**Hand-over after the visit to the prosthetics workshop**

The customer fits arm prostheses for one wearer at a time and wants a body-powered hook hand. It has no battery. A shoulder harness works it through a cable. They expect to fit about 20 a year. Each one is adjusted to its wearer in their own workshop, so cable and worn gripping surfaces must change with hex keys. Price matters: this is a middle-priced product, not a premium one.

**What wearers do with it.** They hold paper, cups, tool handles and bags. They want to grade the grip, from a light hold to a firm one, and to let go without effort. The other hand is sound and free between tasks.

**Targets**
- Grip: 15 N at the fingertip for a cable pull of 100 N, anywhere in the stroke, down to a sheet of paper.
- Opening: at least 60 mm between fingertip and palm.
- Payload: a 1 kg bag.
- The thumb, or whatever stands in its place, holds 30 N near its end, from above or from the side.
- Nothing in the harness limits the pull. An occasional tug of 250 N on a held object must not break the hand.
- Cable travel available: 35 mm.
- Mass: at most 300 g.
- Length: at most 165 mm ahead of the wrist unit's face.

**What it must fit**
- A wrist unit with a female 1/2-20 UNF thread.
- A harness cable with a 3/16 inch ball terminal and a shank up to 1/8 inch across. Its housing ends in a 6 mm ferrule. The cable comes along the forearm.

**Use.** About 300 grasps a day, with two years between overhauls. Indoors and out, from -10 to 50 °C, with sweat, rain and kitchen splashes, but no immersion.

Processes and suppliers are open.

The designer's answer:

## What the grip asks of the cable

The wearer wants to grade the grip and to let go without effort, so pulling must close the hand. The alternative is a spring that grips while the cable opens. With about 3.7 mm of fingertip travel per mm of cable, a 15 N spring grip costs 15 × 3.7 ≈ 55 N of pull at every opening, and the grip can't be graded. I take closing by pull, with a light return spring. The price is that the wearer must keep pulling to hold on.

Three load cases follow: 100 N of pull for daily grip, 250 N for a tug on a held object, and 30 N on the thumb.

## A finger that reaches the palm

The open fingertip stands about 70 mm from the root axis A, which gives the opening. A one-piece finger would swing down on that radius and pass below the palm, which ends 55 mm under A. So the finger has a knuckle. A four-bar linkage curls the tip through 110° while the root turns 70.5°, and the tip lands on the palm pad.

## Getting the pull to the root

The root needs 15 N × 78 mm = 1.17 N m. A cord on a drum is the simple choice. With 90 N left after the spring and a third lost to friction, the drum needs a radius of 1.17 / (90 × 0.67) = 19 mm. That is a wheel of nearly 40 mm where the object should lie, and cord stretches.

Instead a flat bar slides up inside the base, across the forearm's line, which keeps the hand short. It lifts a lever, and two push links turn a 9 mm crank in the root. A square bronze block in the lever's fork takes up the difference between straight and circular motion.

Values at 100 N of pull, less the spring, without friction:

| Position | Push links, pair | Root torque | Fingertip |
|---|---|---|---|
| Open | 290 N | 2.28 N m | 29 N |
| Middle | 200 N | 1.8 N m | 23 N |
| Shut | 290 N | 1.9 N m | 27 N |

The middle is worst: 15 N survives if friction takes less than a third. With greased, reamed pivots I estimate 16 to 19 N, still to be tested.

The stroke is 25.36 mm × (tan 31.5° + tan 22.88°) = 26.2 mm. A stop screw allows 2.3 mm more, so that play and the finger's give are taken up before the bar stops, even on paper.

The spring gives 7.6 N open and 13 N shut. Its 7.6 N is 2.4 N at the open fingertip, against some 0.5 N for the finger's weight. Whether it also draws the cable back through its housing is to be tested; if not, the spring must be stronger. A rod through the whole coil keeps it from buckling.

## Keeping 770 N out of the plastic

A 250 N tug puts about 770 N into the push links. Printed ears would creep under that, so two steel anchor plates tie the root, the inner link's pivot and the lever's fulcrum together. The drive is a sandwich: 3 mm plates between two 1.5 mm ones, 6.2 mm wide in all.

The lever's upper prong sees 281 N at 8.5 mm from its root. On a section of 3 × 3.3 mm that is 450 MPa. Annealed stainless would bend, so lever, crank, inner link strap and fingertip tang are hard-rolled 301, which yields at about 950 MPa.

Each push link carries 385 N. As a pinned 3 × 1.5 mm strut 44 mm long it buckles at about 820 N, so ordinary 304 will do.

## The cable's end

An aluminium retainer clamps the ferrule at the top of the base, in line with the bar's pin. Pull and reaction both stay in the base, and the wrist thread sees no torque from them. The cable comes along the forearm, so its housing bends about 90° over the back plate. The radius of that bend, and the pull lost in it, must be worked out before release. The ball seats under a hard steel plate, because bare plastic would spread.

## A thumb set by the other hand

A driven thumb would share the cable's work. The sound hand is free between tasks, so the thumb is set by hand. 30 N at 101 mm from its hinge is 3 N m. A friction disc of 10 mm mean radius would need 3 / (0.2 × 0.010) = 1,500 N of clamping, too much for a knob.

A bought index plunger drops a hardened 4 mm pin into a notched steel plate instead, at 0, 30 and 60°, and behind the plate's end at 90°. The pin sees about 260 N. The finger stands 30° askew on the base, so the second setting puts the thumb parallel to the finger's plane.

## Materials and processes for twenty a year

No mould pays at this volume. The bulky pieces are printed, and the loaded pivots, plates and fittings are metal.

| Pieces | Material | Process | What it asks of the shape |
|---|---|---|---|
| Base plates, middle layer, bar, palm, finger links, thumb and its hinge | PETG | Filament printing | Pull along the layers; bores reamed |
| Lever, crank, strap, tang, ball plate, lock plate | Stainless spring steel 301 | Laser cutting; pivot holes reamed, lever fork and lock notches milled | Flat outlines |
| Push links, anchor plates | Stainless steel 304 | Laser cutting, reaming, countersinking | Flush rivets |
| Push and anchor rivets | Phosphor bronze | Turning | Shoulders set the side play |
| Slide block | Phosphor bronze | Sawn from square bar | Bar faces are the slides |
| Root and knuckle sleeves | Brass C360 | Turning | Screws clamp the sleeve and the joint stays free |
| Housing retainer | Aluminium 6061-T6 | Milling | Stepped outline cut from the front |
| Wrist stud | Stainless steel 303 | Turning, flats milled | Flange inside the back plate |
| Spring guide | Acetal | Turning | Collar and spigot |
| Return spring | Stainless steel 302 spring wire | Coiling | Closed ends |

Screws, nuts, inserts, dowels and the plunger are bought. Screws without a lock nut have a locking patch.

## Building it and changing the cable

1. Rivet the push links over lever and crank, then the anchor plates over those and the inner link.
2. Fit the tip, put this linkage into the root bracket, and add the arch and knuckle links.
3. Lower the finger into the palm support; fit root sleeve, fulcrum pin and palm pad.
4. Screw the hinge leaf to the front plate from behind and hang the thumb. Then screw on the palm, which covers the hinge pin's way in.
5. Load spring and bar into the middle layer and lay it on, with the block entering the lever's fork.
6. Close the back, hook in the cable and fit the retainer.

To change a cable, take the hand off the wrist unit, loosen the ferrule's set screw, take out the retainer's one screw and shut the finger by hand; the ball then comes out through the slot. The palm pad is held by one screw, its nut and two hooks. It must drop 3 mm to leave the hooks, and 5.5 − 0.7 = 4.8 mm in all before its round ears pass forward under the neck. The thumb's block reaches under the pad even when swung aside, so its top lies 6.4 mm below the pad. A block 5 mm taller would leave 1.4 mm, and the pad would stay caught. The tip pad encloses the end of the tang, so both knuckle screws and the lower knuckle sleeve come out before its own two screws. The riveted drive is replaced as a set.

## Check against the brief

| Target | Verdict |
|---|---|
| 15 N at 100 N | To be tested; 23 N without friction at the worst place |
| Paper | To be tested; the tip meets the palm with 2.3 mm of bar travel left |
| Graded grip, easy release, cups, tool handles | To be tested on the first hand, with its cable fitted |
| 60 mm opening | Met, about 70 mm |
| 1 kg bag | To be tested. In the finger it takes 9.8 × 3.9 + 10.5 = 49 N of steady pull in mid-stroke; on the thumb it is a third of the 30 N case |
| 30 N on the thumb | To be tested; about 13 MPa in the printed shank |
| 250 N tug | To be tested; the ball plate, at an estimated 835 MPa, and the crank's eye at A, at 800 MPa, come closest to their yield |
| 35 mm cable travel | Met, 28.5 mm to the stop screw |
| 300 g | To be tested; estimated at 220 g, and a piece-by-piece sum gives nearer 245 g. Weigh the first hand |
| 165 mm length | Met, 149 mm |
| Thread, ball, ferrule | Met: 1/2-20 stud, 5.2 mm of room for the 4.76 mm ball, 3.4 mm slit for the 3.18 mm shank, 6.1 mm socket for the ferrule |
| Two years of use, splashes, -10 to 50 °C | To be tested over 300 × 730 = 219,000 grasps, and at 50 °C for creep in the loaded PETG. The bought screws, nuts and dowels still need a corrosion-proof grade; the return spring is stainless 302 wire, because plain spring steel relies on grease, which sweat and rain wash out. That costs about an eighth of its force |
| Hex-key service | Met for the cable, and for the palm pad, which needs 4.8 mm of room above the thumb's block and has 6.4 mm; met for the thumb, whose two M4 screws are reached with it swung aside; to be tested for the tip pad, since it needs the knuckle opened |
| Middle price | Not costed; needs prices for the pieces at 20 hands a year |

Weak spots I accept:
- The shut finger leaves a ring about 23 mm wide, so thin rods are pinched and not wrapped.
- The fingertip can't reach the thumb's spoon.
- The locked thumb has an estimated 0.9 mm of play at its end.
- The hand is meant to bear a 250 N pull briefly, not to hold it.

design.py (build123d, millimetres) builds the pieces and their assembly, and ends with product, the parts list, where each made piece names the folder of its shop programs. Its other words: bodies: what moves as one, the first standing still; joins: how the copies of a body hold; joints: a tree, each at 0 in the pose drawn; after: joints that move first; holds_by: the pair that keeps a setting, or hand, or load; stops: copies that meet at the end of a range; loops: pins that close a linkage; springs: their two ends; order: each copy with the way it comes from, and how far; show: about six seconds of the product at work; stands: false if it is held, hung or bolted down; mounted: what a wall, door or bench holds; part_of: the larger machine; carries: the load of its use; yearly: how many are made in a year; spec: the ratings, loads, sizes and flows of such a product; tools: tool points with their payload. Part 1 of 3:

FILE: design.py
"""Body-powered prosthetic hook hand.

The harness cable draws a sprung bar up into the base. The bar lifts a lever, and two push links turn the crank in the
finger's root; a four-bar linkage curls the tip with it. The thumb is set by hand, and an index plunger locks it.
"""
from math import acos, asin, atan2, cos, degrees, dist, radians, sin, tan

from build123d import *


def polar(r, angle, at=(0, 0)):
    return at[0] + r * cos(radians(angle)), at[1] + r * sin(radians(angle))


def bearing(a, b):
    return degrees(atan2(b[1] - a[1], b[0] - a[0]))


# Fits and standard parts
GAP = 0.2  # between printed faces that slide
SEAT_PLAY = 0.04  # between printed faces that rest on each other
M3_HOLE, M4_HOLE, PIVOT_HOLE = 3.4, 4.5, 3.2  # clearance holes
HEAD_BORE, HEAD_DEPTH = 6.2, 1.6  # ISO 7380 M3 head
M4_HEAD_BORE = 8  # ISO 7380 M4 head
SINK_D = 6.72  # ISO 10642 M3 head
NUT_POCKET, NUT_T, LOCK_NUT_T = 5.6, 2.4, 4  # ISO 4032 and ISO 10511 M3 nuts: pocket across flats, heights
M3_INSERT, M4_INSERT, M6_INSERT = 4, 5, 7  # holes for heat-set inserts
PIN_D = 3  # dowels and the grooved pin
PIN_GRIP, STEEL_GRIP, PIN_PLAY = 0.02, 0.01, 0.05  # their press in reamed plastic and in reamed steel, and their play where they run
PIN_HOLE, KNOCK_OUT = PIN_D - PIN_GRIP, 1.8  # a punch drives a pin out through the small hole behind it
BORE, SLEEVE_D, SLEEVE_BORE = 5, 4.9, 3.1  # reamed pivot bores and their brass sleeves
LEAD = 0.4  # lead-in and edge chamfers
SHEET, THIN_SHEET, SHEET_GAP = 3, 1.5, 0.1  # the drive is stainless plates, a thick one between two thin ones
CORE_W = SHEET + 2 * (SHEET_GAP + THIN_SHEET)
PUSH_RIVET, ANCHOR_RIVET = (3.5, 2.5), (2.8, 2)  # the holes for a shouldered rivet's body and for its necks
RIVET_SINK = 0.5  # depth of the countersinks that its ends are peened into

# Base: x from the front plate's face, z from the wrist axis
BASE_HEIGHT = 88
PLATE_T, LAYER_T = 6, 13
PLATE_W, PLATE_R = 62, 20  # width
BACK_Z, FRONT_Z = (-42, 42), (-63.5, 35.5)
LAYER_X, BACK_X = -PLATE_T - LAYER_T, -2 * PLATE_T - LAYER_T  # rear faces
LAYER_SIDE = [(24.5, -37), (28, -22), (29, 0), (28, 18), (24.5, 31), (19, 37), (10, 39.7)]
LAYER_FLOOR = 1.2
FLOOR_WINDOW, PAD_FOOT = ((-16, 2.5), (-20, 23)), -16  # a window lightens the layer's floor; lower end of the back plate's pad
POCKET_SKIN, POCKET_R = 2, 2  # pockets lighten the stack where it carries little: what they leave outside, and their corners
FRONT_POCKETS = [((-26.5, -20), (-9.5, 12)), ((-18, -9), (-34, 3.5)), ((-7, 0), (-15.5, 3.5)), ((13, 19), (-16, 3.5)), ((21, 26.5), (-9.5, 12))]
BACK_POCKETS = [((-17.5, -1), (-36, -17.5)), ((1, 17.5), (-36, -17.5)), ((-16, -7), (15.5, 29)), ((-4.5, 5.5), (15.5, 29))]
LAYER_POCKETS = [((-25, -20.7), (3.5, 14)), ((20.7, 25), (-10.5, 14)), *[((20.7 * s, 25 * s), (-23.3, -17.3)) for s in (-1, 1)]]
LAYER_TOP = LAYER_SIDE[-1][1]
WINDOW_FAR = 4.6  # far side of the drive's window in the front plate, from the finger's plane
MOUTH_Y, MOUTH_LIP, MOUTH_H = (-9.5, 6.5), 4, 6.3
WAIST_Y, WAIST_DEPTH = 26, 3.5  # bevel on the layer's rear edges
STACK_SCREWS = [(y, z) for y in (-23, 23) for z in (-27, 18)]
STACK_PINS, STACK_PIN_L = [(y, -14) for y in (-23, 23)], 16  # locate the layer on the front plate
WRIST_THREAD, WRIST_PITCH, STUD_OUT = 12.7, 1.27, 12  # male 1/2-20 UNF stud for the female thread of prosthetic wrist units
STUD_BORE, STUD_SEAT, STUD_FLANGE_D, STUD_FLANGE_T = 9, 5, 26, 3  # its flange lies inside the back plate
STUD_FLAT, STUD_FLATS = 8.5, (0, 120, 240)  # three flats clock the flange, and the first clears the lever's fork
STUD_SCREWS = [polar(10.5, angle + 60) for angle in STUD_FLATS]

# Finger: x along it and z up from the root axis A, y along its pins
FINGER_YAW, FINGER_Y, FINGER_OUT, FINGER_Z = 30, 5, 26, 46.7
ROOT_SWING = 70.5  # from the open stop until the tip meets the palm
NECK_L, NECK_LEAN, NECK_R = 13, 30, 5.4
PIVOT_A, PIVOT_B, PIVOT_C = (0, 0), (44, 16.5), (44, 27.5)
PIVOT_D = polar(6, 40)  # root of the inner link
PIVOT_E = polar(NECK_L, 270 - NECK_LEAN)
KNUCKLE_L = dist(PIVOT_B, PIVOT_C)
NECK_FRONT = [polar(s, 270 - NECK_LEAN, polar(NECK_R, -NECK_LEAN)) for s in (0, NECK_L - 1)]
NECK_BACK = polar(NECK_R, 180 - NECK_LEAN)

# Palm
PALM_W, KEEL_W, FORK_W, FORK_BACK = 25, 21, 18, -4.4
EAR_SEAT = 1  # depth of the screw head's seat in the pad's near ear
PALM_BACK, PALM_BOTTOM, PALM_EAR_R = -12.6, -55, 5.5
PALM_FACE = [(-1.1, -12.3), (-5.6, -35), (-7.2, PALM_BOTTOM)]
PALM_NIB, NIB_R, NIB_HOLE, NIB_HOLE_D = (-12.6, -8.8), 1.9, (-12, -8.8), 1.2
PALM_GROOVES, PALM_PITCH, GROOVE_R = 11, 3.7, 0.7
NECK_GROOVES, NECK_PITCH = 3, 3
SUPPORT_Z, SUPPORT_Y, SHOULDER_R = (-50, -14.5), (-20, 20), 5
KEEL = [(-3.2, -14.2), (-4.9, -19), (-7, -24), (-9.1, -46.5), (PALM_BACK, -49)]  # front of the neck's gusset
SUPPORT_SCREWS, SUPPORT_FLANGE = [(y, z) for y in (-9, 16.5) for z in (10, 27.5)], 6.5
HOOK_Y, HOOK_W, HOOK_T, HOOK_REACH, HOOK_UP = 7.5, 4, 2.5, 5, 3  # two hooks hold the pad's lower end
KEY_END, KEY_H, SKIRT = -19.5, 3, 1.2  # the front plate's key, and the wall under the lever, close the support's slot
SKIRT_LOW = -56.5  # that wall's lowest corner is cut off level

# Drive, in the finger's plane
CRANK_PIN, CRANK_R = polar(9, 188), (3.45, 3)  # and the crank's radii round A and round its pins
CRANK_BLEND = 2  # in the corner between its arms, clear of the strap's eye
HORN_PIN, CROSS_PIN_L = (-2.9, 13), 10  # along and across the teeth: here the crank drives the bracket
STOP_PIN_R, TOE_R = 7, 8.6  # the open stop: the crank's toe lands on a rivet on the neck's axis
FULCRUM, FULCRUM_D, FULCRUM_L = (-14.5, -43), 4, 16
LEVER_TILT, LEVER_PIN = 31.5, polar(11.5, 143.5)  # the lever's droop when open, and its pin for the push links, from the fulcrum
LEVER_R, LEVER_L = 4, 32
SHOE, SHOE_R = 5, 0.4  # a square bronze block turns on the bar's pin and slides in the lever's fork
FORK_END, FORK_R = 21.2, 1.6  # the bottom of that fork, from the fulcrum, and its corners
PRONG_TOP, PRONG_TIP = 5.8, 3.8  # its upper prong bears the pull, and passes under the cable's ball
PUSH_W, PUSH_EYE_R, PUSH_BLEND = 3, 3, 2
ANCHOR_SET = 0.2  # at E the anchor plates stand forward of their hole, clear of the push links
ANCHOR = [(PIVOT_D, 2.8), (PIVOT_A, 4), (polar(ANCHOR_SET, -NECK_LEAN, PIVOT_E), 2.7), ((-11, -24), 2.5), ((-12.6, -35), 2.4), (FULCRUM, LEVER_R)]  # centres and radii
STRAP_L, STRAP_LEAN, STRAP_R = 20, 10.5, (2.2, 2.8)  # the inner link's steel root, from D

# Pull bar and return spring, in the base
BAR_W, BAR_X, BAR_BOTTOM = 37.8, (-14.5, -7.5), -59  # width
BAR_WALL = 1.6  # round the pockets in its back
LEG_BACK, LEG_FOOT, LEG_GAP = -16.8, -36, 9.8  # inside the base the bar is thicker and forks round the spring
CABLE_X, BAR_PIN_L, BAR_HEAD = -12, 10, 14.6  # the line of the cable and of the bar's pin, and the bar's top above that pin
HEAD_SLOT = [(-9, -8.2), (9, -8.2), (9, 12), (6.5, 12), (0, 6.6), (-9, 6.6)]  # room for the lever, from the bar's pin
RESERVE, OPEN_RESERVE = 2.3, 0.6  # the bar's further travel to the stop screw, closed and open; closed, it takes up the play and builds the pinch
STOP_X, STOP_Z, STOP_D, STOP_NUT_Y, STOP_L = -11, -1.5, 3, -28.5, 12  # side screw, which runs in the bar's rebate
STOP_INSERT_Y, STOP_INSERT_L, STOP_LAND = -24, 4, 2.8
BALL_ROOM, BALL_SEAT, BALL_SLIT = 5.2, 3.8, 3.4  # for a harness cable's 3/16 inch ball terminal, with a shank up to 1/8 inch
BALL_PLATE_UP, BALL_PLATE_W, BALL_PLATE_X = 10.6, 9, (-4.7, 3.5)  # the steel seat of that ball
SPRING_D, SPRING_WIRE, SPRING_COILS, SPRING_FREE, SPRING_FITTED = 9, 0.8, 30, 94, 59  # 7.6 N open, 13 N closed
SPRING_FOOT = -30
GUIDE_D, GUIDE_HOLE, GUIDE_POINT, GUIDE_L = 6.4, 7.2, 1, SPRING_FITTED + 4  # a rod runs through the whole spring and on through the bar's foot
GUIDE_COLLAR, GUIDE_SPIGOT = 1.2, (4, 1.8)  # the spring holds its collar on the layer, where a spigot locates it

# Housing retainer: it clamps the cable's housing and stands on both plates; its tail shuts the slot that the ball goes in by
FERRULE_HOLE, FERRULE_DEPTH, BALL_HOLE = 6.1, 6.1, 5  # for the 6 mm ferrule of a 3/16 inch housing; the ball passes its floor
RETAINER_W, RETAINER_FRONT, RETAINER_R = 8.2, -8, 0.6
RETAINER_TOE, RETAINER_FLANGE = (5.6, 2.2, -3), 2.5  # width, height and end of its toe in the front plate; its flange in the back plate
RETAINER_EAR_R = 4.4  # round the screw that holds it
RETAINER_SCREW = (3.5, LAYER_TOP - RETAINER_EAR_R)
CLAMP_DROP, CLAMP_L = 3.2, 10  # the set screw that bears on the ferrule, from the top

# Root bracket and arch; the teeth are given along and across themselves
TEETH_TILT = 23
BRACKET_W, BRACKET_GAP, BRACKET_ROOM = 13, CORE_W + 3 * GAP, 9.6
WEB_W, WEB_END = 9, 10.5  # the web in the lower slot
HUB_STEPS = [(8.5, 16), (6.2, FORK_W - 2 * GAP)]  # radius, width
HUB_CORE, HUB_RELIEF = 6.8, (187, 363)  # toward the neck the hub has no rim
TOOTH_ROOT, TOOTH_END, LUG_BACK, ARCH_CREST = -0.3, 11.3, 4.2, 31.6
TEETH_PIN, TEETH_PIN_FOOT, TEETH_PIN_L = 7.8, 12.5, 18
BRACKET_FLOOR, TEETH = 10.7, [(15.4, 18.4), (21.8, 24.8)]
BRACKET_BACK, BRACKET_NOSE = [(-3.8, 24.8), (-6.6, 5)], [(6, 0), (10.2, 3), (12.2, 5.6), (11.8, 9.6), (10.8, BRACKET_FLOOR)]
ARCH_W, ARCH_EYE_R, ARCH_FLARE, ARCH_EDGE, HEEL_R = 29.6, 4.2, (6, 36), 0.8, 1
ARCH_TOP = [(1.2, 34.5), (16, 37.1), (26, 36.8), (35, 35.5), (42.5, 33.3)]
ARCH_UNDER = [(8.7, 18.9), (13.3, 24.7), (21, 29.3), (29, 30.3), (36, 28.2)]
ARCH_SLOT_X, TAIL_ROOM = 39, [(17.6, 20), (17.6, 30), (19.2, 35.7), (28, 34.6), (40, 32.8), (40, 20)]  # room under the arch

# Inner link: x, bottom, top, width, corner radius
LINK_ROWS = [(4.6, 0.9, 6.8, 8.6, 0.8), (10, 0.4, 8.7, 8.8, 2), (15.5, 0.5, 12.6, 9, 3.4), (20, 1.4, 16.2, 10.4, 4.4), (26, 4, 16.6, 14, 5.2),
             (33, 7.2, 16.8, 17.2, 4), (39, 10.2, 18.6, 17.8, 3), (44, 12.3, 20.7, 17.6, 2)]
LINK_FLATS = [(0, 3), (17, 3), (30, 9), (0, 9)]  # the root runs between the bracket's cheeks
LINK_END = [(0, 0), (12, 0), (8.4, 4), (7.2, 9), (0, 9)]  # and ends short of the anchor plates
LINK_EYE_R, LINK_EYES_W, LINK_FORK_X = 4.6, 18, 34

# Knuckle links, from B
KNUCKLE_R, KNUCKLE_T, KNUCKLE_WAIST_R, KNUCKLE_SPAN = 5, 7, 8, 30
KNUCKLE_EYES = [(0, 0), (0, KNUCKLE_L)]
KNUCKLE_NUT_DEPTH, KNUCKLE_HEAD_DEPTH = 5, 4
TAIL = [(-4, 10.8), (-23, 1.2), (-22.2, -2.2), (-18.5, -4.8), (-16.5, -2), (0, -2)]

# Tip: x along it from B, z toward its back
TIP_DROOP = 36
CARRIER_W, CARRIER_X, CARRIER_Z, CARRIER_WEB_W, WEB_EDGE = 25, (6.3, 19.5), (3.4, 8), 22, 2.6
CARRIER_WEB = [(-2, 0), (-1.6, 4.2), (6.3, 7.4), (8, 7.4), (8, 3.4), (6.3, 3.4), (6.3, -5), (3.5, -5.6), (0, -4.4)]
TOE = [(-3, 4), (WEB_EDGE - GAP, 4), (WEB_EDGE - GAP, 6.2), (1.6, 6.7), (-1, 6.5), (-3, 7.6)]  # of the middle and head links, behind the carrier's web
TANG_L, TANG_Z, TANG_TAPER = 28, (-0.5, 5.3), (9, 2.3)  # the steel tang reaches into the pad's crown; where its taper begins, and its top at the end
TANG_EYES, TANG_BLEND = (4.3, 3.7), 2.5  # it hangs on both sleeves: its radii round B and C, and in its inside corners
TANG_LEAN = 15  # of its front edge, and of its way up into the middle link
TIP_FACE = [(6.5, -3.6), (20, -2.5), (39.3, -9.4)]
TIP_LEDGE = [(39.6, -7), (32.5, -0.3), (19.5, 2.4), (6.5, 2.1)]
TIP_PLAN = [(6.5, 12), (20, 11), (31, 8), (37.5, 5.6)]
TIP_END = 39.8
CROWN_ROWS = [(19.6, 1, 5.8, 9.8, 4.6), (25.5, 0, 5.4, 8.6, 4.2), (31.5, -2.6, 1.7, 7.6, 5.6), (38.4, -8, -6.2, 7, 6.4)]  # x, z, z, half widths
TIP_GROOVES, TIP_PITCH = 8, 3.5
TIP_KEY_AT, TIP_KEY, TIP_SEAT_W = (13, 10.2), (4, 1.6, 4.6), 19.6
TIP_SCREWS, TIP_SCREW_Z, TIP_INSERT_HOLE = [(15.5, -6.6), (15.5, 6.6)], -1.6, 3.6

# Thumb: from the hinge axis at the middle knuckle
HINGE_AT = (8.9, -10.5, -32)
THUMB_SWING = 90  # until the block's side lies on the leaf
HINGE_R, HINGE_PITCH, HINGE_H, HINGE_PIN_L = 3.5, 9.6, 4.2, 35
LOCK_X, LOCK_Z, LOCK_STEP = 2.4, -15, 30  # the index plunger's axis, and the angle between the thumb's settings
LOCK_R, LOCK_TOE = 13.6, (3.2, 6)  # the notched plate, and its toe behind the leaf
LOCK_JIG_HOLE = (-5.7, 10.2)  # a second screw holds it here while the notches are milled
LOCK_PLAY, NOTCH_R = 0.03, 0.8  # in notches, plunger and the plate's hole, and the notches' corners
LOCK_GAP, LOCK_BOSS_D = 0.3, 10  # round the plate's rim, up to which the plunger's body reaches
LOCK_THREAD, LOCK_THREAD_L, LOCK_PIN_D, LOCK_STROKE = 6, 12, 4, 4  # index plunger M6
LOCK_HEX, LOCK_HEX_L, KNOB_D, KNOB_L = 8, 5, 12, 10
LEAF_Y, LEAF_Z, LEAF_R, LEAF_EDGE = (-9.5, 25.5), (-20.5, 16), 5, 3
LEAF_SCREWS = [(y, z) for y in (8, 19.5) for z in (-8.5, 10)]
LEAF_SINK, LEAF_NUT_X = 0.8, 2.4  # seats of the leaf's screws and nuts
BLOCK_W, BLOCK_FACE, BLOCK_TOP = 28, 8.4, 17.3  # above its top the palm pad has room to drop off its hooks and pass the neck
BARREL_TOP, SEAM_X, SEAM_R = 15.5, 3.9, 0.4  # a seam parts the knuckles' barrel from the block's plate
BLOCK_HEEL = [(-HINGE_R, -19.8), (1.6, -21.8), (2.8, -26.3), (5.2, -29.6), (BLOCK_FACE, -30.8)]
BLOCK_POCKET, BLOCK_SKIN = ((6.5, 21), (-1, 12.5)), 3  # it is hollow where it faces the leaf
BLOCK_GROOVES, BLOCK_PITCH, BLOCK_GROOVE_Z = 4, 3.8, 2.3
THUMB_Y = BLOCK_W / 2 - HINGE_R
FOOT_T, FOOT_W, FOOT_Z = 6.5, 26, (-30.6, -0.6)
THUMB_SCREWS, THUMB_SCREW_X, FOOT_KEY_Y, FOOT_KEY = (-7.5, -22.5), 4.4, 8, (4, 10, 1.2)
# Shank: x, centre height, half height, half width
SHANK_ROWS = [(13, -15.6, 13.4, 11.6), (15, -17, 13.8, 11.2), (16.9, -22.3, 12.4, 9.6), (19.3, -27.1, 9.7, 7.9), (22.2, -31.2, 7.7, 6.7),
              (27, -35.1, 6.6, 6), (32, -37.8, 6.1, 5.8), (39, -40.1, 5.9, 5.7), (47, -41.7, 5.7, 5.7), (56, -43.1, 5.7, 5.7),
              (66, -44.5, 5.7, 5.7), (72, -45, 4.9, 5.2), (78, -45.4, 3.6, 4.3), (84, -45.6, 2, 2.9)]
SPOON = [(62, -39.9), (70, -38.5), (78, -35.9), (88, -31.4), (95.5, -27.6), (102.5, -26), (109, -28.6), (113.3, -34.5), (114.6, -41.5),
         (113.3, -47.5), (109.5, -53), (103.3, -56), (96, -55.2), (86, -52.9), (76, -51.1), (69, -50.2), (62, -48.3)]
SPOON_T, SPOON_EDGE = 7, 3
COLLAR_ROW, COLLAR_R, COLLAR_H = 10, 0.6, 0.25  # a bead runs round the shank where the spoon begins
DISH_AT, DISH_R, DISH_DEPTH = (101, -41), 30, 1.5  # hollow of the spoon

# Frames
BASE = Pos(0, 0, BASE_HEIGHT)
FINGER_ON_BASE = Pos(0, FINGER_Y, FINGER_Z) * Rot(0, 0, -FINGER_YAW) * Pos(FINGER_OUT, 0, 0)
FINGER = BASE * FINGER_ON_BASE
KNUCKLE = FINGER * Pos(PIVOT_B[0], 0, PIVOT_B[1])
TIP = KNUCKLE * Rot(0, TIP_DROOP, 0)
HINGE = BASE * Pos(*HINGE_AT)
PLATE_FACE = Plane(FINGER_ON_BASE.inverse() * Plane.YZ.location)  # the front plate's face, seen from the finger
TEETH_PLANE = Plane(Rot(0, -TEETH_TILT, 0) * Plane.XZ.location)


def side(y=0):
    """The plane of a side profile at y; it looks toward -y."""
    return Plane.XZ.offset(-y)


def face(x=0):
    """The plane of a plate's outline at x; it looks toward +x."""
    return Plane.YZ.offset(x)


def middle(span):
    return (span[0] + span[1]) / 2


def length(span):
    return abs(span[1] - span[0])


def area(across, up, radius=0, mode=Mode.ADD):
    """A rectangle between two spans, for the sketch in hand."""
    left, right, low, high = *sorted(across), *sorted(up)
    with BuildSketch() as shape:
        with Locations((middle(across), middle(up))):
            if radius:
                RectangleRounded(right - left, high - low, radius)
            else:
                Rectangle(right - left, high - low)
    add(shape.sketch, mode=mode)


def pockets(spans):
    """Rounded rectangles, each between two spans, for the sketch in hand."""
    for across, up in spans:
        area(across, up, POCKET_R)


def outline(*points, mode=Mode.ADD):
    """A polygon through the points, for the sketch in hand."""
    turn = sum(a[0] * b[1] - b[0] * a[1] for a, b in zip(points, points[1:] + points[:1]))
    with BuildSketch() as shape:
        Polygon(*(points if turn > 0 else points[::-1]), align=None)
    add(shape.sketch, mode=mode)


def strip(*rounds):
    """Circles, each a centre and a radius, and the tangents from one to the next, for the sketch in hand."""
    with BuildSketch() as shape:
        for centre, r in rounds:
            with Locations(centre):
                Circle(r)
        for (a, ra), (b, rb) in zip(rounds, rounds[1:]):
            way, lean = bearing(a, b), degrees(acos((ra - rb) / dist(a, b)))
            outline(polar(ra, way - lean, a), polar(rb, way - lean, b), polar(rb, way + lean, b), polar(ra, way + lean, a))
    add(shape.sketch)


def pierce(holes):
    """Round holes, each a centre and a diameter, through the sketch in hand."""
    with BuildSketch() as rounds:
        for centre, d in holes:
            with Locations(centre):
                Circle(d / 2)
    add(rounds.sketch, mode=Mode.SUBTRACT)


def drilled(plane, points, d, depth, mouth=0, mouth_depth=0):
    """Cutters for holes that go in behind the plane, with a conical mouth or a counterbore."""
    r, rim = d / 2, (mouth or d + 2 * LEAD) / 2
    step = [(rim, -mouth_depth), (r, -mouth_depth)] if mouth_depth else [(r, r - rim)]
    with BuildPart() as cutter:
        with BuildSketch(Plane.XZ):
            Polygon((0, 0), (0, -depth), (r, -depth), *step[::-1], (rim, 0), align=None)
        revolve(axis=Axis.Z)
    return [plane.location * Pos(*p) * cutter.part for p in points]


def nut_pockets(plane, points, depth, turn=0):
    """Cutters for M3 nut pockets that go in behind the plane."""
    with BuildPart() as cutter:
        with BuildSketch():
            RegularPolygon(NUT_POCKET / 2, 6, major_radius=False, rotation=turn)
        extrude(amount=-depth)
    return [plane.location * Pos(*p) * cutter.part for p in points]


def behind(plane):
    """The same plane seen from its other side; x changes its sign."""
    return Plane(plane.origin, x_dir=-plane.x_dir, z_dir=-plane.z_dir)


def flipped(points):
    return [(-x, y) for x, y in points]


def along(edge, first, pitch, count):
    """Evenly spaced points on an edge of a sketch."""
    return [edge.position_at((first + k * pitch) / edge.length) for k in range(count)]


def turned_by(point, angle, at=(0, 0)):
    return polar(point[1], angle + 90, polar(point[0], angle, at))


def linkage(root):
    """How far the inner link and the tip have turned when the root has turned so far."""
    c = polar(dist(PIVOT_A, PIVOT_C), bearing(PIVOT_A, PIVOT_C) - root)
    link, span = dist(PIVOT_D, PIVOT_B), dist(PIVOT_D, c)
    way = bearing(PIVOT_D, c) - degrees(acos((link**2 + span**2 - KNUCKLE_L**2) / (2 * link * span)))
    return bearing(PIVOT_D, PIVOT_B) - way, (bearing(PIVOT_C, PIVOT_B) - bearing(c, polar(link, way, PIVOT_D))) % 360


def drive(root):
    """How far the lever has risen, and the push links have turned against it, when the root has turned so far."""
    k, arm = turned_by(CRANK_PIN, -root), dist((0, 0), LEVER_PIN)
    span = dist(FULCRUM, k)
    way = bearing(FULCRUM, k) + degrees(acos((arm**2 + span**2 - PUSH_L**2) / (2 * arm * span)))
    rise = bearing(FULCRUM, PUSH_FOOT) - way
    return rise, bearing(polar(arm, way, FULCRUM), k) - bearing(PUSH_FOOT, CRANK_PIN) + rise


PUSH_FOOT = turned_by(LEVER_PIN, LEVER_TILT, FULCRUM)
PUSH_L = dist(PUSH_FOOT, CRANK_PIN)
LINK_SWING, TIP_SWING = linkage(ROOT_SWING)
LEVER_SWING, PUSH_SWING = drive(ROOT_SWING)
LEVER_REACH = FULCRUM[0] + FINGER_OUT - CABLE_X / cos(radians(FINGER_YAW))
STROKE = LEVER_REACH * (tan(radians(LEVER_TILT)) + tan(radians(LEVER_SWING - LEVER_TILT)))
BAR_PIN = (FULCRUM[0] - LEVER_REACH, FULCRUM[1] - LEVER_REACH * tan(radians(LEVER_TILT)))
CABLE_Y, BAR_PIN_Z = FINGER_Y - CABLE_X * tan(radians(FINGER_YAW)), FINGER_Z + BAR_PIN[1]
BAR_HEAD_AT = FINGER_ON_BASE * Pos(BAR_PIN[0], 0, BAR_PIN[1])
ROOM_TOP = BAR_PIN_Z + BAR_HEAD + STROKE + RESERVE + GAP
SPRING_X = middle((LEG_BACK, BAR_X[1]))
SPRING_SEAT = SPRING_FOOT + SPRING_FITTED + GUIDE_COLLAR
PAD_X, BALL_LOW = LEG_BACK - GAP, BAR_PIN_Z + STROKE + BALL_PLATE_UP - BALL_ROOM
RETAINER_Y = (CABLE_Y - RETAINER_W / 2, CABLE_Y + RETAINER_W / 2)
CLAMP_AT = (CABLE_Y, LAYER_TOP - CLAMP_DROP)
LEVER_SLOT = SHOE + PIN_PLAY
STOP_PIN = polar(STOP_PIN_R, 270 - NECK_LEAN)
HORN, STRAP_PIN = turned_by(HORN_PIN, TEETH_TILT), polar(STRAP_L, STRAP_LEAN, PIVOT_D)
LEAF_ON_PLATE = [(HINGE_AT[1] + y, HINGE_AT[2] + z) for y, z in LEAF_SCREWS]
KNUCKLE_LEVELS = (-HINGE_PITCH, 0, HINGE_PITCH)
SEAT_Y = PALM_W / 2 - HEAD_DEPTH
LOCK_FACE, LOCK_NOTCH = LOCK_R + LOCK_GAP + LOCK_THREAD_L, LOCK_PIN_D + LOCK_PLAY
LOCK_TIP = LOCK_FACE - LOCK_THREAD_L - LOCK_STROKE
STEEL_BORE = SLEEVE_D + PIN_PLAY


def lever_way(grow=0):
    """What the lever sweeps behind its fulcrum, for the sketch in hand."""
    low = polar(LEVER_R + GAP + grow, LEVER_TILT - 90, FULCRUM)
    far, top = polar(-LEVER_L, LEVER_TILT, low), BAR_PIN[1] + STROKE + RESERVE + PRONG_TOP
    outline(low, far, (far[0], top), (low[0], top))


def retainer_body(low, grow=0):
    """The housing retainer's outline from that height up, for the sketch in hand."""
    area((RETAINER_Y[0] - grow, RETAINER_Y[1] + grow), (low - grow, LAYER_TOP + grow), RETAINER_R + grow)


def retainer_toe(grow=0):
    """The outline of its toe, for the sketch in hand; a seat for it has room at the sides and on top."""
    area((RETAINER_Y[0] - grow, RETAINER_Y[0] + RETAINER_TOE[0] + grow), (ROOM_TOP, ROOM_TOP + RETAINER_TOE[1] + grow), RETAINER_R)


def retainer_flange(grow=0):
    """The outline of its flange, for the sketch in hand."""
    r = RETAINER_R + grow
    foot = (RETAINER_Y[0] + RETAINER_R, BALL_LOW + RETAINER_R)
    retainer_body(BALL_LOW, grow)
    strip((foot, r), (RETAINER_SCREW, RETAINER_EAR_R + grow))
    outline(foot, (CABLE_Y, LAYER_TOP + grow), (RETAINER_SCREW[0], LAYER_TOP + grow), RETAINER_SCREW)


def stud_flange(grow=0):
    """The outline of the wrist stud's flange, for the sketch in hand."""
    with BuildSketch() as flange:
        Circle(STUD_FLANGE_D / 2 + grow)
        for angle in STUD_FLATS:
            with Locations(polar(STUD_FLAT + grow + STUD_FLANGE_D / 2, angle)):
                Rectangle(STUD_FLANGE_D, STUD_FLANGE_D, rotation=angle, mode=Mode.SUBTRACT)
    add(flange.sketch)


# Base
def make_back_plate():
    pad_top = PAD_X - BACK_X
    with BuildPart() as plate:
        with BuildSketch(face()):
            area((-PLATE_W / 2, PLATE_W / 2), BACK_Z, PLATE_R)
        extrude(amount=PLATE_T)
        chamfer(plate.faces().sort_by(Axis.X)[0].edges(), LEAD)
        with BuildSketch(face(PLATE_T)):  # pad that guides the bar, keeps the cable's ball in and locates the plate
            area((-BAR_W / 2, BAR_W / 2), (PAD_FOOT, ROOM_TOP - GAP), 1)
        extrude(amount=pad_top - PLATE_T)
        chamfer(plate.faces().sort_by(Axis.X)[-1].edges(), LEAD)
        with BuildSketch(face(pad_top)):  # room for the lever's tip
            area((CABLE_Y - LEAD, BAR_W / 2), (BAR_PIN_Z, BALL_LOW))
        extrude(amount=PLATE_T - pad_top, mode=Mode.SUBTRACT)
        with BuildSketch(face()):  # with the finger shut, the cable's ball goes in through this slot, which the retainer then fills
            area((RETAINER_Y[0] - GAP, RETAINER_Y[1] + GAP), (BALL_LOW, 2 * BACK_Z[1]), RETAINER_R)
        extrude(amount=pad_top, mode=Mode.SUBTRACT)
        with BuildSketch(face()):  # seat of the retainer's flange
            retainer_flange(GAP)
        extrude(amount=RETAINER_FLANGE, mode=Mode.SUBTRACT)
        add(drilled(behind(face(RETAINER_FLANGE)), flipped([RETAINER_SCREW]), M3_HOLE, PLATE_T), mode=Mode.SUBTRACT)
        with BuildSketch(face(STUD_SEAT)):  # seat of the stud's flange
            stud_flange(GAP)
        extrude(amount=STUD_FLANGE_T, mode=Mode.SUBTRACT)
        add(drilled(face(STUD_SEAT), [(0, 0)], WRIST_THREAD + GAP, STUD_SEAT), mode=Mode.SUBTRACT)
        with BuildSketch(face(POCKET_SKIN)):
            pockets(BACK_POCKETS)
        extrude(amount=pad_top, mode=Mode.SUBTRACT)
        add(drilled(behind(face()), STACK_SCREWS + flipped(STUD_SCREWS), M3_HOLE, PLATE_T, SINK_D), mode=Mode.SUBTRACT)
    return plate.part


def make_middle_layer():
    floor = LAYER_T - LAYER_FLOOR
    with BuildPart() as layer:
        with BuildSketch(face()):
            with BuildLine():
                Spline(*LAYER_SIDE)
                Spline(*flipped(LAYER_SIDE))
                for y, z in (LAYER_SIDE[0], LAYER_SIDE[-1]):
                    Line((-y, z), (y, z))
            make_face()
        extrude(amount=LAYER_T, dir=(1, 0, 0))
        with BuildSketch():  # waisted sides
            for s in (-1, 1):
                outline((0, s * WAIST_Y), (2 * WAIST_DEPTH, s * (WAIST_Y + 6)), (0, s * (WAIST_Y + 6)))
        extrude(amount=BACK_Z[1], both=True, mode=Mode.SUBTRACT)
        with BuildSketch(face()):  # the bar's channel
            area((-BAR_W / 2 - GAP, BAR_W / 2 + GAP), (BAR_BOTTOM, ROOM_TOP), 1)
        extrude(amount=floor, mode=Mode.SUBTRACT)
        with BuildSketch(face(floor)):
            area(*FLOOR_WINDOW, 3)
        extrude(amount=LAYER_FLOOR, mode=Mode.SUBTRACT)
        with BuildSketch(face()):
            pockets(LAYER_POCKETS)
        extrude(amount=floor, mode=Mode.SUBTRACT)
        with BuildSketch(face(floor)):  # seat of the spring's guide
            area((-SPRING_D / 2, SPRING_D / 2), (SPRING_SEAT, ROOM_TOP))
        extrude(amount=LEG_BACK - LAYER_X - floor)
        add(drilled(behind(Plane.XY.offset(SPRING_SEAT)), [(LAYER_X - SPRING_X, 0)], GUIDE_SPIGOT[0] + GAP, GUIDE_SPIGOT[1] + GAP), mode=Mode.SUBTRACT)
        with BuildSketch(face(MOUTH_LIP)):  # mouth
            area(MOUTH_Y, (LAYER_TOP - MOUTH_H, LAYER_TOP))
        extrude(amount=floor - MOUTH_LIP, mode=Mode.SUBTRACT)
        with BuildSketch(face()):  # pocket for the housing retainer
            area((RETAINER_Y[0] - GAP / 2, RETAINER_Y[1] + GAP / 2), (ROOM_TOP, 2 * LAYER_TOP))
        extrude(amount=RETAINER_FRONT + GAP - LAYER_X, mode=Mode.SUBTRACT)
        with BuildSketch(face()):  # and the way of its toe
            retainer_toe(GAP / 2)
        extrude(amount=LAYER_T, mode=Mode.SUBTRACT)
        add(drilled(behind(face()), flipped([RETAINER_SCREW]), M3_INSERT, MOUTH_LIP + 1), mode=Mode.SUBTRACT)
        with BuildSketch(Plane(Pos(-LAYER_X, 0, 0) * FINGER_ON_BASE * side().location)):  # window for the lever
            lever_way(GAP)
            area((BAR_PIN[0] - LEVER_R, BAR_PIN[0] + 2), (-2 * LEVER_L, 0), mode=Mode.SUBTRACT)
        extrude(amount=SHEET / 2 + 3 * GAP, both=True, mode=Mode.SUBTRACT)
        add(drilled(face(LAYER_T), STACK_SCREWS, M3_HOLE, LAYER_T), mode=Mode.SUBTRACT)
        add(drilled(behind(face()), STACK_PINS, PIN_D + PIN_PLAY, LAYER_T), mode=Mode.SUBTRACT)
        stop = [(STOP_X - LAYER_X, STOP_Z)]
        add(nut_pockets(side(-PLATE_W / 2), stop, PLATE_W / 2 + STOP_INSERT_Y, 30), mode=Mode.SUBTRACT)
        add(drilled(side(STOP_INSERT_Y), stop, M3_INSERT, -BAR_W / 2 - STOP_INSERT_Y), mode=Mode.SUBTRACT)
    return layer.part


def make_front_plate():
    rear, finger_plane = behind(face(-PLATE_T)), Plane(FINGER_ON_BASE * side().location)
    dip = (PUSH_FOOT[1] - PUSH_EYE_R - 1, PUSH_FOOT[1] + 4 * PUSH_EYE_R)
    with BuildPart() as plate:
        with BuildSketch(face()):
            area((-PLATE_W / 2, PLATE_W / 2), FRONT_Z, PLATE_R)
        extrude(amount=-PLATE_T)
        chamfer(plate.faces().sort_by(Axis.X)[-1].edges(), LEAD)
        with BuildSketch(finger_plane):  # key that locates the palm support and roofs its slot
            area((-FINGER_OUT - SHEET, KEY_END), (SUPPORT_Z[1] - KEY_H, SUPPORT_Z[1]))
        extrude(amount=CORE_W / 2 + GAP / 2, both=True)
        with BuildSketch(finger_plane):  # window for the lever
            lever_way()
        extrude(amount=SHEET / 2 + 2 * GAP, both=True, mode=Mode.SUBTRACT)
        with BuildSketch(finger_plane):  # wider where the push links dip into it
            area((PUSH_FOOT[0] - PUSH_EYE_R - 2 * GAP, FULCRUM[0]), dip)
        extrude(amount=CORE_W / 2 + GAP, both=True, mode=Mode.SUBTRACT)
        with BuildSketch(face()):  # there its far wall is square to the plate
            area((FINGER_Y, FINGER_Y + WINDOW_FAR), [z + FINGER_Z for z in dip])
        extrude(amount=-PLATE_T, mode=Mode.SUBTRACT)
        with BuildSketch(face(RETAINER_TOE[2] + 2 * GAP)):  # seat of the housing retainer's toe
            retainer_toe(GAP)
        extrude(amount=-PLATE_T, mode=Mode.SUBTRACT)
        with BuildSketch(face(-POCKET_SKIN)):
            pockets(FRONT_POCKETS)
        extrude(amount=-PLATE_T, mode=Mode.SUBTRACT)
        add(nut_pockets(face(), STACK_SCREWS, NUT_T + GAP, 30), mode=Mode.SUBTRACT)
        add(drilled(rear, flipped(STACK_SCREWS), M3_HOLE, PLATE_T), mode=Mode.SUBTRACT)
        add(drilled(rear, flipped(SUPPORT_SCREWS), M3_HOLE, PLATE_T, SINK_D), mode=Mode.SUBTRACT)
        add(drilled(rear.offset(-LEAF_SINK), flipped(LEAF_ON_PLATE), M3_HOLE, PLATE_T, SINK_D), mode=Mode.SUBTRACT)
        with BuildSketch(face(-PLATE_T)):
            with Locations(*LEAF_ON_PLATE):
                Circle(SINK_D / 2)
        extrude(amount=LEAF_SINK, mode=Mode.SUBTRACT)
        add(drilled(rear, STACK_PINS, PIN_D + PIN_PLAY, STACK_PIN_L - LAYER_T + GAP), mode=Mode.SUBTRACT)
    return plate.part


def make_pull_bar():
    top, seat, slot_foot = BAR_PIN_Z + BAR_HEAD, BAR_PIN_Z + BALL_PLATE_UP, BAR_PIN_Z + HEAD_SLOT[0][1]
    pin_mouth = Plane(BAR_HEAD_AT * side(-BAR_PIN_L / 2 - 1).location)
    with BuildPart() as bar:
        with BuildSketch(face(BAR_X[1])):
            area((-BAR_W / 2, BAR_W / 2), (BAR_BOTTOM, top), 1.5)
        extrude(amount=-length(BAR_X))
        with BuildSketch(face(BAR_X[0])):  # thicker where it is guided
            area((-BAR_W / 2, BAR_W / 2), (LEG_FOOT, top), 1.5)
        extrude(amount=LEG_BACK - BAR_X[0])
        with BuildSketch(face(LEG_BACK)):  # fork round the spring
            area((-LEG_GAP / 2, LEG_GAP / 2), (SPRING_FOOT, top))
        extrude(amount=LAYER_T, mode=Mode.SUBTRACT)
        with BuildSketch(face(BAR_X[1] - BAR_WALL)):  # pockets that lighten it
            area((BAR_WALL - BAR_W / 2, BAR_W / 2 - BAR_WALL), (BAR_BOTTOM + BAR_WALL, LEG_FOOT - GAP), BAR_WALL)
            area((STOP_LAND + BAR_WALL - BAR_W / 2, -LEG_GAP / 2 - BAR_WALL), (SPRING_FOOT, top - BAR_WALL), BAR_WALL)
            area((LEG_GAP / 2 + BAR_WALL, BAR_W / 2 - BAR_WALL), (SPRING_FOOT, slot_foot - BAR_WALL), BAR_WALL)
        extrude(amount=-LAYER_T, mode=Mode.SUBTRACT)
        add(drilled(Plane.XY.offset(SPRING_FOOT), [(SPRING_X, 0)], GUIDE_HOLE, SPRING_FOOT - BAR_BOTTOM, GUIDE_HOLE + LEAD), mode=Mode.SUBTRACT)  # way of the spring's guide
        with BuildSketch(face(STOP_X + STOP_D / 2 + GAP)):  # rebate whose ends meet the stop screw
            area((-BAR_W / 2, STOP_LAND - BAR_W / 2), (STOP_Z - STOP_D / 2 - STROKE - RESERVE, STOP_Z + STOP_D / 2 + OPEN_RESERVE))
        extrude(amount=-LAYER_T, mode=Mode.SUBTRACT)
        with BuildSketch(Plane(BAR_HEAD_AT * side().location)):  # slot for the lever
            outline(*HEAD_SLOT)
        extrude(amount=SHEET / 2 + 1.5 * GAP, both=True, mode=Mode.SUBTRACT)
        with BuildSketch(face(LEG_BACK)):  # its slanted wall ends square
            area((CABLE_Y, CABLE_Y + SHEET), (slot_foot, seat))
        extrude(amount=BAR_WALL, mode=Mode.SUBTRACT)
        with BuildSketch(pin_mouth):  # a flat for the reamer
            Rectangle(LAYER_T, PIN_D + 2)
        extrude(amount=PIN_D + 2, mode=Mode.SUBTRACT)
        add(drilled(pin_mouth, [(0, 0)], PIN_HOLE, BAR_PIN_L + 1), mode=Mode.SUBTRACT)
        for wide, low, high in ((BALL_ROOM, seat - BALL_ROOM, seat), (BALL_SEAT, seat, top)):  # rooms for ball and shank, open at the back
            with BuildSketch(Plane.XY.offset(low)):
                strip(((LAYER_X, CABLE_Y), wide / 2), ((CABLE_X, CABLE_Y), wide / 2))
            extrude(amount=high - low, mode=Mode.SUBTRACT)
        with BuildSketch(Plane.XY.offset(seat - GAP / 2)):  # slot for the ball's plate
            area((LAYER_X, CABLE_X + BALL_PLATE_X[1]), (CABLE_Y - BALL_PLATE_W / 2 - GAP / 2, CABLE_Y + BALL_PLATE_W / 2 + GAP / 2))
        extrude(amount=THIN_SHEET + GAP / 2, mode=Mode.SUBTRACT)
    return bar.part


def make_ball_plate():  # hard-rolled, so that the ball doesn't spread it
    back = BALL_PLATE_X[0]
    with BuildPart() as plate:
        with BuildSketch():
            area(BALL_PLATE_X, (-BALL_PLATE_W / 2, BALL_PLATE_W / 2), 0.5)
            area((back, 0), (-BALL_SLIT / 2, BALL_SLIT / 2), mode=Mode.SUBTRACT)
            outline((back, -BALL_SLIT / 2 - 0.6), (back + 1.2, -BALL_SLIT / 2), (back + 1.2, BALL_SLIT / 2), (back, BALL_SLIT / 2 + 0.6), mode=Mode.SUBTRACT)
            Circle(BALL_SEAT / 2, mode=Mode.SUBTRACT)
        extrude(amount=THIN_SHEET)
    return plate.part


def make_housing_retainer():  # its flat top stands a little proud of the layer's round shoulder
    floor = LAYER_TOP - FERRULE_DEPTH
    cone = (FERRULE_HOLE - BALL_HOLE) / 2 * tan(radians(31))
    with BuildPart() as retainer:
        with BuildSketch(face(BACK_X)):
            retainer_flange()
        extrude(amount=RETAINER_FLANGE)
        with BuildSketch(face(BACK_X)):  # tail
            retainer_body(BALL_LOW)
        extrude(amount=PAD_X - BACK_X)
        with BuildSketch(face(BACK_X)):  # head
            retainer_body(ROOM_TOP)
        extrude(amount=RETAINER_FRONT - BACK_X)
        with BuildSketch(face(RETAINER_FRONT)):
            retainer_toe()
        extrude(amount=RETAINER_TOE[2] - RETAINER_FRONT)
        with Locations((CABLE_X, CABLE_Y, 0)):  # socket
            add(turned((0, ROOM_TOP), (BALL_HOLE / 2, ROOM_TOP), (BALL_HOLE / 2, floor - cone), (FERRULE_HOLE / 2, floor),
                       (FERRULE_HOLE / 2, LAYER_TOP - GAP), (FERRULE_HOLE / 2 + GAP, LAYER_TOP), (0, LAYER_TOP)), mode=Mode.SUBTRACT)
        add(drilled(behind(face(BACK_X)), flipped([CLAMP_AT]), 3, CABLE_X - BACK_X, M3_HOLE), mode=Mode.SUBTRACT)
        add(drilled(behind(face(BACK_X)), flipped([RETAINER_SCREW]), M3_HOLE, RETAINER_FLANGE, SINK_D), mode=Mode.SUBTRACT)
    return retainer.part


# Drive: the holes of its plates are reamed, and the pivots greased
LEVER_HOLES = [((0, 0), FULCRUM_D + PIN_PLAY), (LEVER_PIN, PUSH_RIVET[0])]
PUSH_HOLES = [((x, 0), PUSH_RIVET[1]) for x in (0, PUSH_L)]
CRANK_HOLES = [(PIVOT_A, STEEL_BORE), (CRANK_PIN, PUSH_RIVET[0]), (HORN, PIN_D - STEEL_GRIP)]
ANCHOR_HOLES = [(PIVOT_A, STEEL_BORE), (PIVOT_E, PIVOT_HOLE), (FULCRUM, FULCRUM_D + PIN_PLAY)]
ANCHOR_RIVET_HOLES = [(p, ANCHOR_RIVET[1]) for p in (PIVOT_D, STOP_PIN)]
STRAP_HOLES = [((0, 0), ANCHOR_RIVET[0]), ((STRAP_L, 0), PIN_D - STEEL_GRIP)]
TANG_HOLES = [(eye, STEEL_BORE) for eye in KNUCKLE_EYES]
LOCK_HOLES = [((0, 0), PIN_D + LOCK_PLAY), (LOCK_JIG_HOLE, PIVOT_HOLE)]


def rivet_holes(holes):
    """Cutters for the holes of a thin plate that take rivets, countersunk on its outer face."""
    return [cutter for centre, d in holes for cutter in drilled(Plane.XY.offset(THIN_SHEET), [centre], d, THIN_SHEET, d + 2 * RIVET_SINK)]


def make_lever(stock=0):  # hard-rolled; its fork is milled to size
    with BuildPart() as lever:
        with BuildSketch() as plan:
            outline((0, -LEVER_R), (0, 0), LEVER_PIN, (LEVER_PIN[0], PRONG_TOP + 1), (-FORK_END, PRONG_TOP), (-LEVER_L, PRONG_TIP), (-LEVER_L, -LEVER_R))
            area((-2 * LEVER_L, -FORK_END - stock), (stock - LEVER_SLOT / 2, LEVER_SLOT / 2 - stock), FORK_R - stock, mode=Mode.SUBTRACT)
            fillet(plan.vertices().group_by(Axis.X)[0], 0.6)
            strip(((0, 0), LEVER_R), (LEVER_PIN, PUSH_EYE_R + LEAD))
            pierce(LEVER_HOLES)
        extrude(amount=SHEET)
    return lever.part


def make_slide_block():  # square, so that it goes into the fork any way round
    with BuildPart() as block:
        with BuildSketch():
            RectangleRounded(SHOE, SHOE, SHOE_R)
            pierce([((0, 0), PIN_D + PIN_PLAY)])
        extrude(amount=SHEET)
    return block.part


def make_push_link():
    with BuildPart() as link:
        with BuildSketch() as plan:
            area((0, PUSH_L), (-PUSH_W / 2, PUSH_W / 2))
            with Locations((0, 0), (PUSH_L, 0)):
                Circle(PUSH_EYE_R)
            fillet(plan.vertices().filter_by(lambda v: abs(v.Y) > 1), PUSH_BLEND)
        extrude(amount=THIN_SHEET)
        add(rivet_holes(PUSH_HOLES), mode=Mode.SUBTRACT)
    return link.part


def make_crank():  # hard-rolled
    toe = 270 - NECK_LEAN - degrees(asin((ANCHOR_RIVET[0] - PIN_PLAY + SEAT_PLAY) / 2 / STOP_PIN_R))
    with BuildPart() as crank:
        with BuildSketch() as plan:
            strip((PIVOT_A, CRANK_R[0]), (CRANK_PIN, CRANK_R[1]), (HORN, CRANK_R[1]))
            fillet(plan.vertices().sort_by_distance(Vector(HORN) / 2)[0], CRANK_BLEND)
            outline(PIVOT_A, polar(TOE_R, toe), polar(CRANK_R[1], toe, CRANK_PIN), CRANK_PIN)
            pierce(CRANK_HOLES)
        extrude(amount=SHEET)
    return crank.part


def make_anchor_plate():  # two of them tie A, D and the fulcrum together, so that the drive's forces close in steel
    with BuildPart() as plate:
        with BuildSketch():
            strip(*ANCHOR)
            pierce(ANCHOR_HOLES)
        extrude(amount=THIN_SHEET)
        add(rivet_holes(ANCHOR_RIVET_HOLES), mode=Mode.SUBTRACT)
    return plate.part


def make_far_anchor_plate():
    return mirror(make_anchor_plate(), about=Plane.XZ)


def make_link_strap():  # hard-rolled
    with BuildPart() as strap:
        with BuildSketch():
            strip(((0, 0), STRAP_R[0]), ((STRAP_L, 0), STRAP_R[1]))
            pierce(STRAP_HOLES)
        extrude(amount=SHEET)
    return strap.part


def turned(*profile):
    """A piece turned about z from its half section."""
    with BuildPart() as piece:
        with BuildSketch(Plane.XZ):
            Polygon(*profile, align=None)
        revolve(axis=Axis.Z)
    return piece.part


def rivet(hole, neck):
    """A pivot whose shoulders keep two thin plates apart; both ends are peened flush."""
    body, head, shoulder, end = (hole - PIN_PLAY) / 2, neck / 2 + RIVET_SINK, SHEET / 2 + SHEET_GAP, CORE_W / 2
    half = [(body, shoulder), (neck / 2, shoulder), (neck / 2, end - RIVET_SINK), (head, end), (0, end)]
    return turned(*[(r, -z) for r, z in half[::-1]], *half)


def make_push_rivet():
    return rivet(*PUSH_RIVET)


def make_anchor_rivet():  # one is pivot D, the other the open stop
    return rivet(*ANCHOR_RIVET)

def make_wrist_stud():  # three screws clamp it to the back plate and keep it from turning; it comes out to leave the back flush
    bore, r, top = STUD_BORE / 2, WRIST_THREAD / 2, STUD_FLANGE_T + STUD_SEAT + STUD_OUT
    with BuildPart() as stud:
        with BuildSketch():
            stud_flange()
            pierce([((0, 0), STUD_BORE), *[(p, 3) for p in STUD_SCREWS]])
        extrude(amount=STUD_FLANGE_T)
        add(turned((bore, STUD_FLANGE_T), (r, STUD_FLANGE_T), (r, top - 2 * LEAD), (r - 2 * LEAD, top), (bore, top)))
    return stud.part


def sleeve(long):
    r, edge = SLEEVE_D / 2, 0.3
    return turned((SLEEVE_BORE / 2, 0), (r, 0), (r, long - edge), (r - edge, long), (SLEEVE_BORE / 2, long))


def make_root_sleeve():
    return sleeve(2 * SEAT_Y)


def make_knuckle_sleeve():
    return sleeve(KNUCKLE_SPAN)


def make_return_spring():
    outer, inner = SPRING_D / 2, SPRING_D / 2 - SPRING_WIRE
    return turned((inner, 0), (outer, 0), (outer, SPRING_FITTED), (inner, SPRING_FITTED))


def make_spring_guide():  # from the face of its collar that the spring bears on
    r, spigot, top = GUIDE_D / 2, GUIDE_SPIGOT[0] / 2, GUIDE_COLLAR + GUIDE_SPIGOT[1]
    return turned((0, -top), (spigot, -top), (spigot, -GUIDE_COLLAR), (SPRING_D / 2, -GUIDE_COLLAR), (SPRING_D / 2, 0), (r, 0),
                  (r, GUIDE_L - GUIDE_POINT), (r - GUIDE_POINT, GUIDE_L), (0, GUIDE_L))


# Palm
def palm_ear(grow=0):
    """The top of the palm pad's side, for the sketch in hand."""
    with BuildSketch() as ear:
        with Locations(PIVOT_E):
            Circle(PALM_EAR_R + grow)
        with Locations(PALM_NIB):
            Circle(NIB_R + grow)
        outline(polar(PALM_EAR_R + grow, 100, PIVOT_E), polar(NIB_R + grow, 100, PALM_NIB), polar(NIB_R + grow, 210, PALM_NIB),
                (PALM_BACK, SUPPORT_Z[1] + 1.5), PIVOT_E)
    add(ear.sketch)


def make_palm_support():
    neck_foot = polar((NECK_BACK[1] - SUPPORT_Z[1] + 1) / cos(radians(NECK_LEAN)), 270 - NECK_LEAN, NECK_BACK)
    grooves = [polar(NECK_PITCH * (k + 1), 270 - NECK_LEAN, NECK_FRONT[0]) for k in range(NECK_GROOVES)]
    with BuildPart() as support:
        with BuildSketch(PLATE_FACE):  # wedge
            area(SUPPORT_Y, [z + FINGER_Z for z in SUPPORT_Z], 3)
        extrude(amount=FINGER_OUT)
        split(bisect_by=face(PALM_BACK), keep=Keep.BOTTOM)
        split(bisect_by=side(PALM_W / 2), keep=Keep.TOP)
        with BuildSketch(PLATE_FACE):  # flange for the far screws
            area((0, SUPPORT_Y[1]), [z + FINGER_Z for z in SUPPORT_Z], 3)
        extrude(amount=SUPPORT_FLANGE)
        with BuildSketch(side()):  # skirt under the lever
            lever_way(SKIRT)
        extrude(amount=CORE_W / 2, both=True)
        split(bisect_by=PLATE_FACE, keep=Keep.TOP)
        chamfer(support.edges().filter_by(lambda e: abs(e.center().Y) < 1).sort_by(Axis.Z)[0], SKIRT / 2)
        split(bisect_by=Plane.XY.offset(SKIRT_LOW), keep=Keep.TOP)
        with BuildSketch(side()):  # neck, and its gusset inside the pad
            Circle(NECK_R)
            outline(*NECK_FRONT, *KEEL, (neck_foot[0], KEEL[-1][1]), neck_foot, NECK_BACK)
        extrude(amount=PALM_W / 2, both=True)
        for s in (-1, 1):  # steps for the pad's ears
            with BuildSketch(side(s * KEEL_W / 2)):
                palm_ear(GAP)
                area((PALM_BACK, NECK_R), (PALM_BOTTOM, PIVOT_E[1] + GROOVE_R))
                area((PALM_BACK - SHOULDER_R, PIVOT_E[0]), (SUPPORT_Z[1] - SHOULDER_R, PALM_NIB[1]))
                with Locations((PALM_BACK - SHOULDER_R, SUPPORT_Z[1] - SHOULDER_R)):
                    Circle(SHOULDER_R, mode=Mode.SUBTRACT)
            extrude(amount=PALM_W, dir=(0, s, 0), mode=Mode.SUBTRACT)
        for r, wide, (x, z) in ((HUB_STEPS[0][0], BRACKET_W + 2 * GAP, grooves[2]), (HUB_CORE, FORK_W, grooves[1])):
            with BuildSketch(side()):  # fork round the bracket's hub; each of its steps ends at a groove
                Circle(r + 0.3)
                area((x - LEAD, NECK_R), (z, 0))
            extrude(amount=wide / 2, both=True, mode=Mode.SUBTRACT)
        with BuildSketch(side()):  # blunt edge behind the fork
            area((PALM_BACK, 0), (FORK_BACK, 0))
        extrude(amount=BRACKET_W / 2 + GAP, both=True, mode=Mode.SUBTRACT)
        with BuildSketch(side()):  # grip grooves
            with Locations(*grooves):
                Circle(GROOVE_R)
        extrude(amount=PALM_W, both=True, mode=Mode.SUBTRACT)
        with BuildSketch(side()):  # slot for the drive, which goes in from above
            strip(*[(centre, r + 1.5 * GAP) for centre, r in ANCHOR[1:]])
            foot = FULCRUM[1] - LEVER_R - 1.5 * GAP
            outline(*[centre for centre, _ in ANCHOR[1:]], (FULCRUM[0], foot), (-2 * FINGER_OUT, foot), (-2 * FINGER_OUT, 0))
        extrude(amount=CORE_W / 2 + GAP, both=True, mode=Mode.SUBTRACT)
        with BuildSketch(side()):
            lever_way()
        extrude(amount=SHEET / 2 + 2 * GAP, both=True, mode=Mode.SUBTRACT)
        add(drilled(side(-PALM_W / 2), [PIVOT_A], BORE, PALM_W, HEAD_BORE, HEAD_DEPTH), mode=Mode.SUBTRACT)
        add(nut_pockets(behind(side(PALM_W / 2)), [PIVOT_A], HEAD_DEPTH), mode=Mode.SUBTRACT)
        add(drilled(side(-KEEL_W / 2), [PIVOT_E], PIVOT_HOLE, KEEL_W), mode=Mode.SUBTRACT)
        add(drilled(behind(side(PALM_W / 2)), flipped([FULCRUM]), FULCRUM_D - PIN_GRIP, (PALM_W + FULCRUM_L) / 2), mode=Mode.SUBTRACT)
        add(drilled(behind(side(-FULCRUM_L / 2)), flipped([FULCRUM]), KNOCK_OUT, PALM_W, FULCRUM_D - PIN_GRIP), mode=Mode.SUBTRACT)
        with BuildSketch(side(-HOOK_Y), side(HOOK_Y)):  # mortises for the pad's hooks
            area((PALM_BACK - HOOK_REACH - GAP, PALM_BACK - HOOK_REACH + HOOK_T), (SUPPORT_Z[0], SUPPORT_Z[0] + HOOK_UP + 0.5))
        extrude(amount=HOOK_W / 2 + GAP, both=True, mode=Mode.SUBTRACT)
        add(drilled(behind(PLATE_FACE), flipped(SUPPORT_SCREWS), M3_INSERT, 5), mode=Mode.SUBTRACT)
    return support.part


def make_palm_pad():
    hook_back, hook_top = PALM_BACK - HOOK_REACH, SUPPORT_Z[0] - GAP
    with BuildPart() as pad:
        with BuildSketch(side()) as profile:
            with BuildLine():
                grip = ThreePointArc(*PALM_FACE)
                Polyline(PALM_FACE[-1], (PALM_BACK + 0.8, PALM_BOTTOM), (PALM_BACK, SUPPORT_Z[0]), (PALM_BACK, PIVOT_E[1]), PIVOT_E, PALM_FACE[0])
            make_face()
            fillet(profile.vertices().group_by(Axis.Y)[0], 1.2)
            palm_ear()
        extrude(amount=PALM_W / 2, both=True)
        fillet(pad.edges().filter_by(Axis.Y, reverse=True), 0.8)
        with BuildSketch(side()):  # grip grooves, and the eye in the nib
            with Locations(*along(grip, 3.3, PALM_PITCH, PALM_GROOVES)):
                Circle(GROOVE_R)
            with Locations(NIB_HOLE):
                Circle(NIB_HOLE_D / 2)
        extrude(amount=PALM_W, both=True, mode=Mode.SUBTRACT)
        with BuildSketch(side()):  # room for the neck and its gusset
            outline((1, 0), (1, KEEL[0][1]), *[(x + GAP, z) for x, z in KEEL], (PALM_BACK - 4, KEEL[-1][1]), (PALM_BACK - 4, 0))
        extrude(amount=KEEL_W / 2 + GAP / 2, both=True, mode=Mode.SUBTRACT)
        with BuildSketch(side(-HOOK_Y), side(HOOK_Y)):  # hooks
            area((hook_back, PALM_BACK + 2), (hook_top - HOOK_T, hook_top))
            area((hook_back, hook_back + HOOK_T - GAP / 2), (hook_top, SUPPORT_Z[0] + HOOK_UP))
        extrude(amount=HOOK_W / 2, both=True)
        add(drilled(side(-PALM_W / 2), [PIVOT_E], PIVOT_HOLE, PALM_W, HEAD_BORE, EAR_SEAT), mode=Mode.SUBTRACT)
        add(nut_pockets(behind(side(PALM_W / 2)), flipped([PIVOT_E]), (PALM_W - KEEL_W) / 2), mode=Mode.SUBTRACT)  # the nut pins the far ear
    return pad.part


# Finger
def teeth_pin_hole(top):
    """Cutter for the pin that runs through the teeth."""
    mouth = Plane(TEETH_PLANE.from_local_coords((TEETH_PIN, top, 0)), z_dir=TEETH_PLANE.y_dir)
    return drilled(mouth, [(0, 0)], PIN_HOLE, top - TEETH_PIN_FOOT)
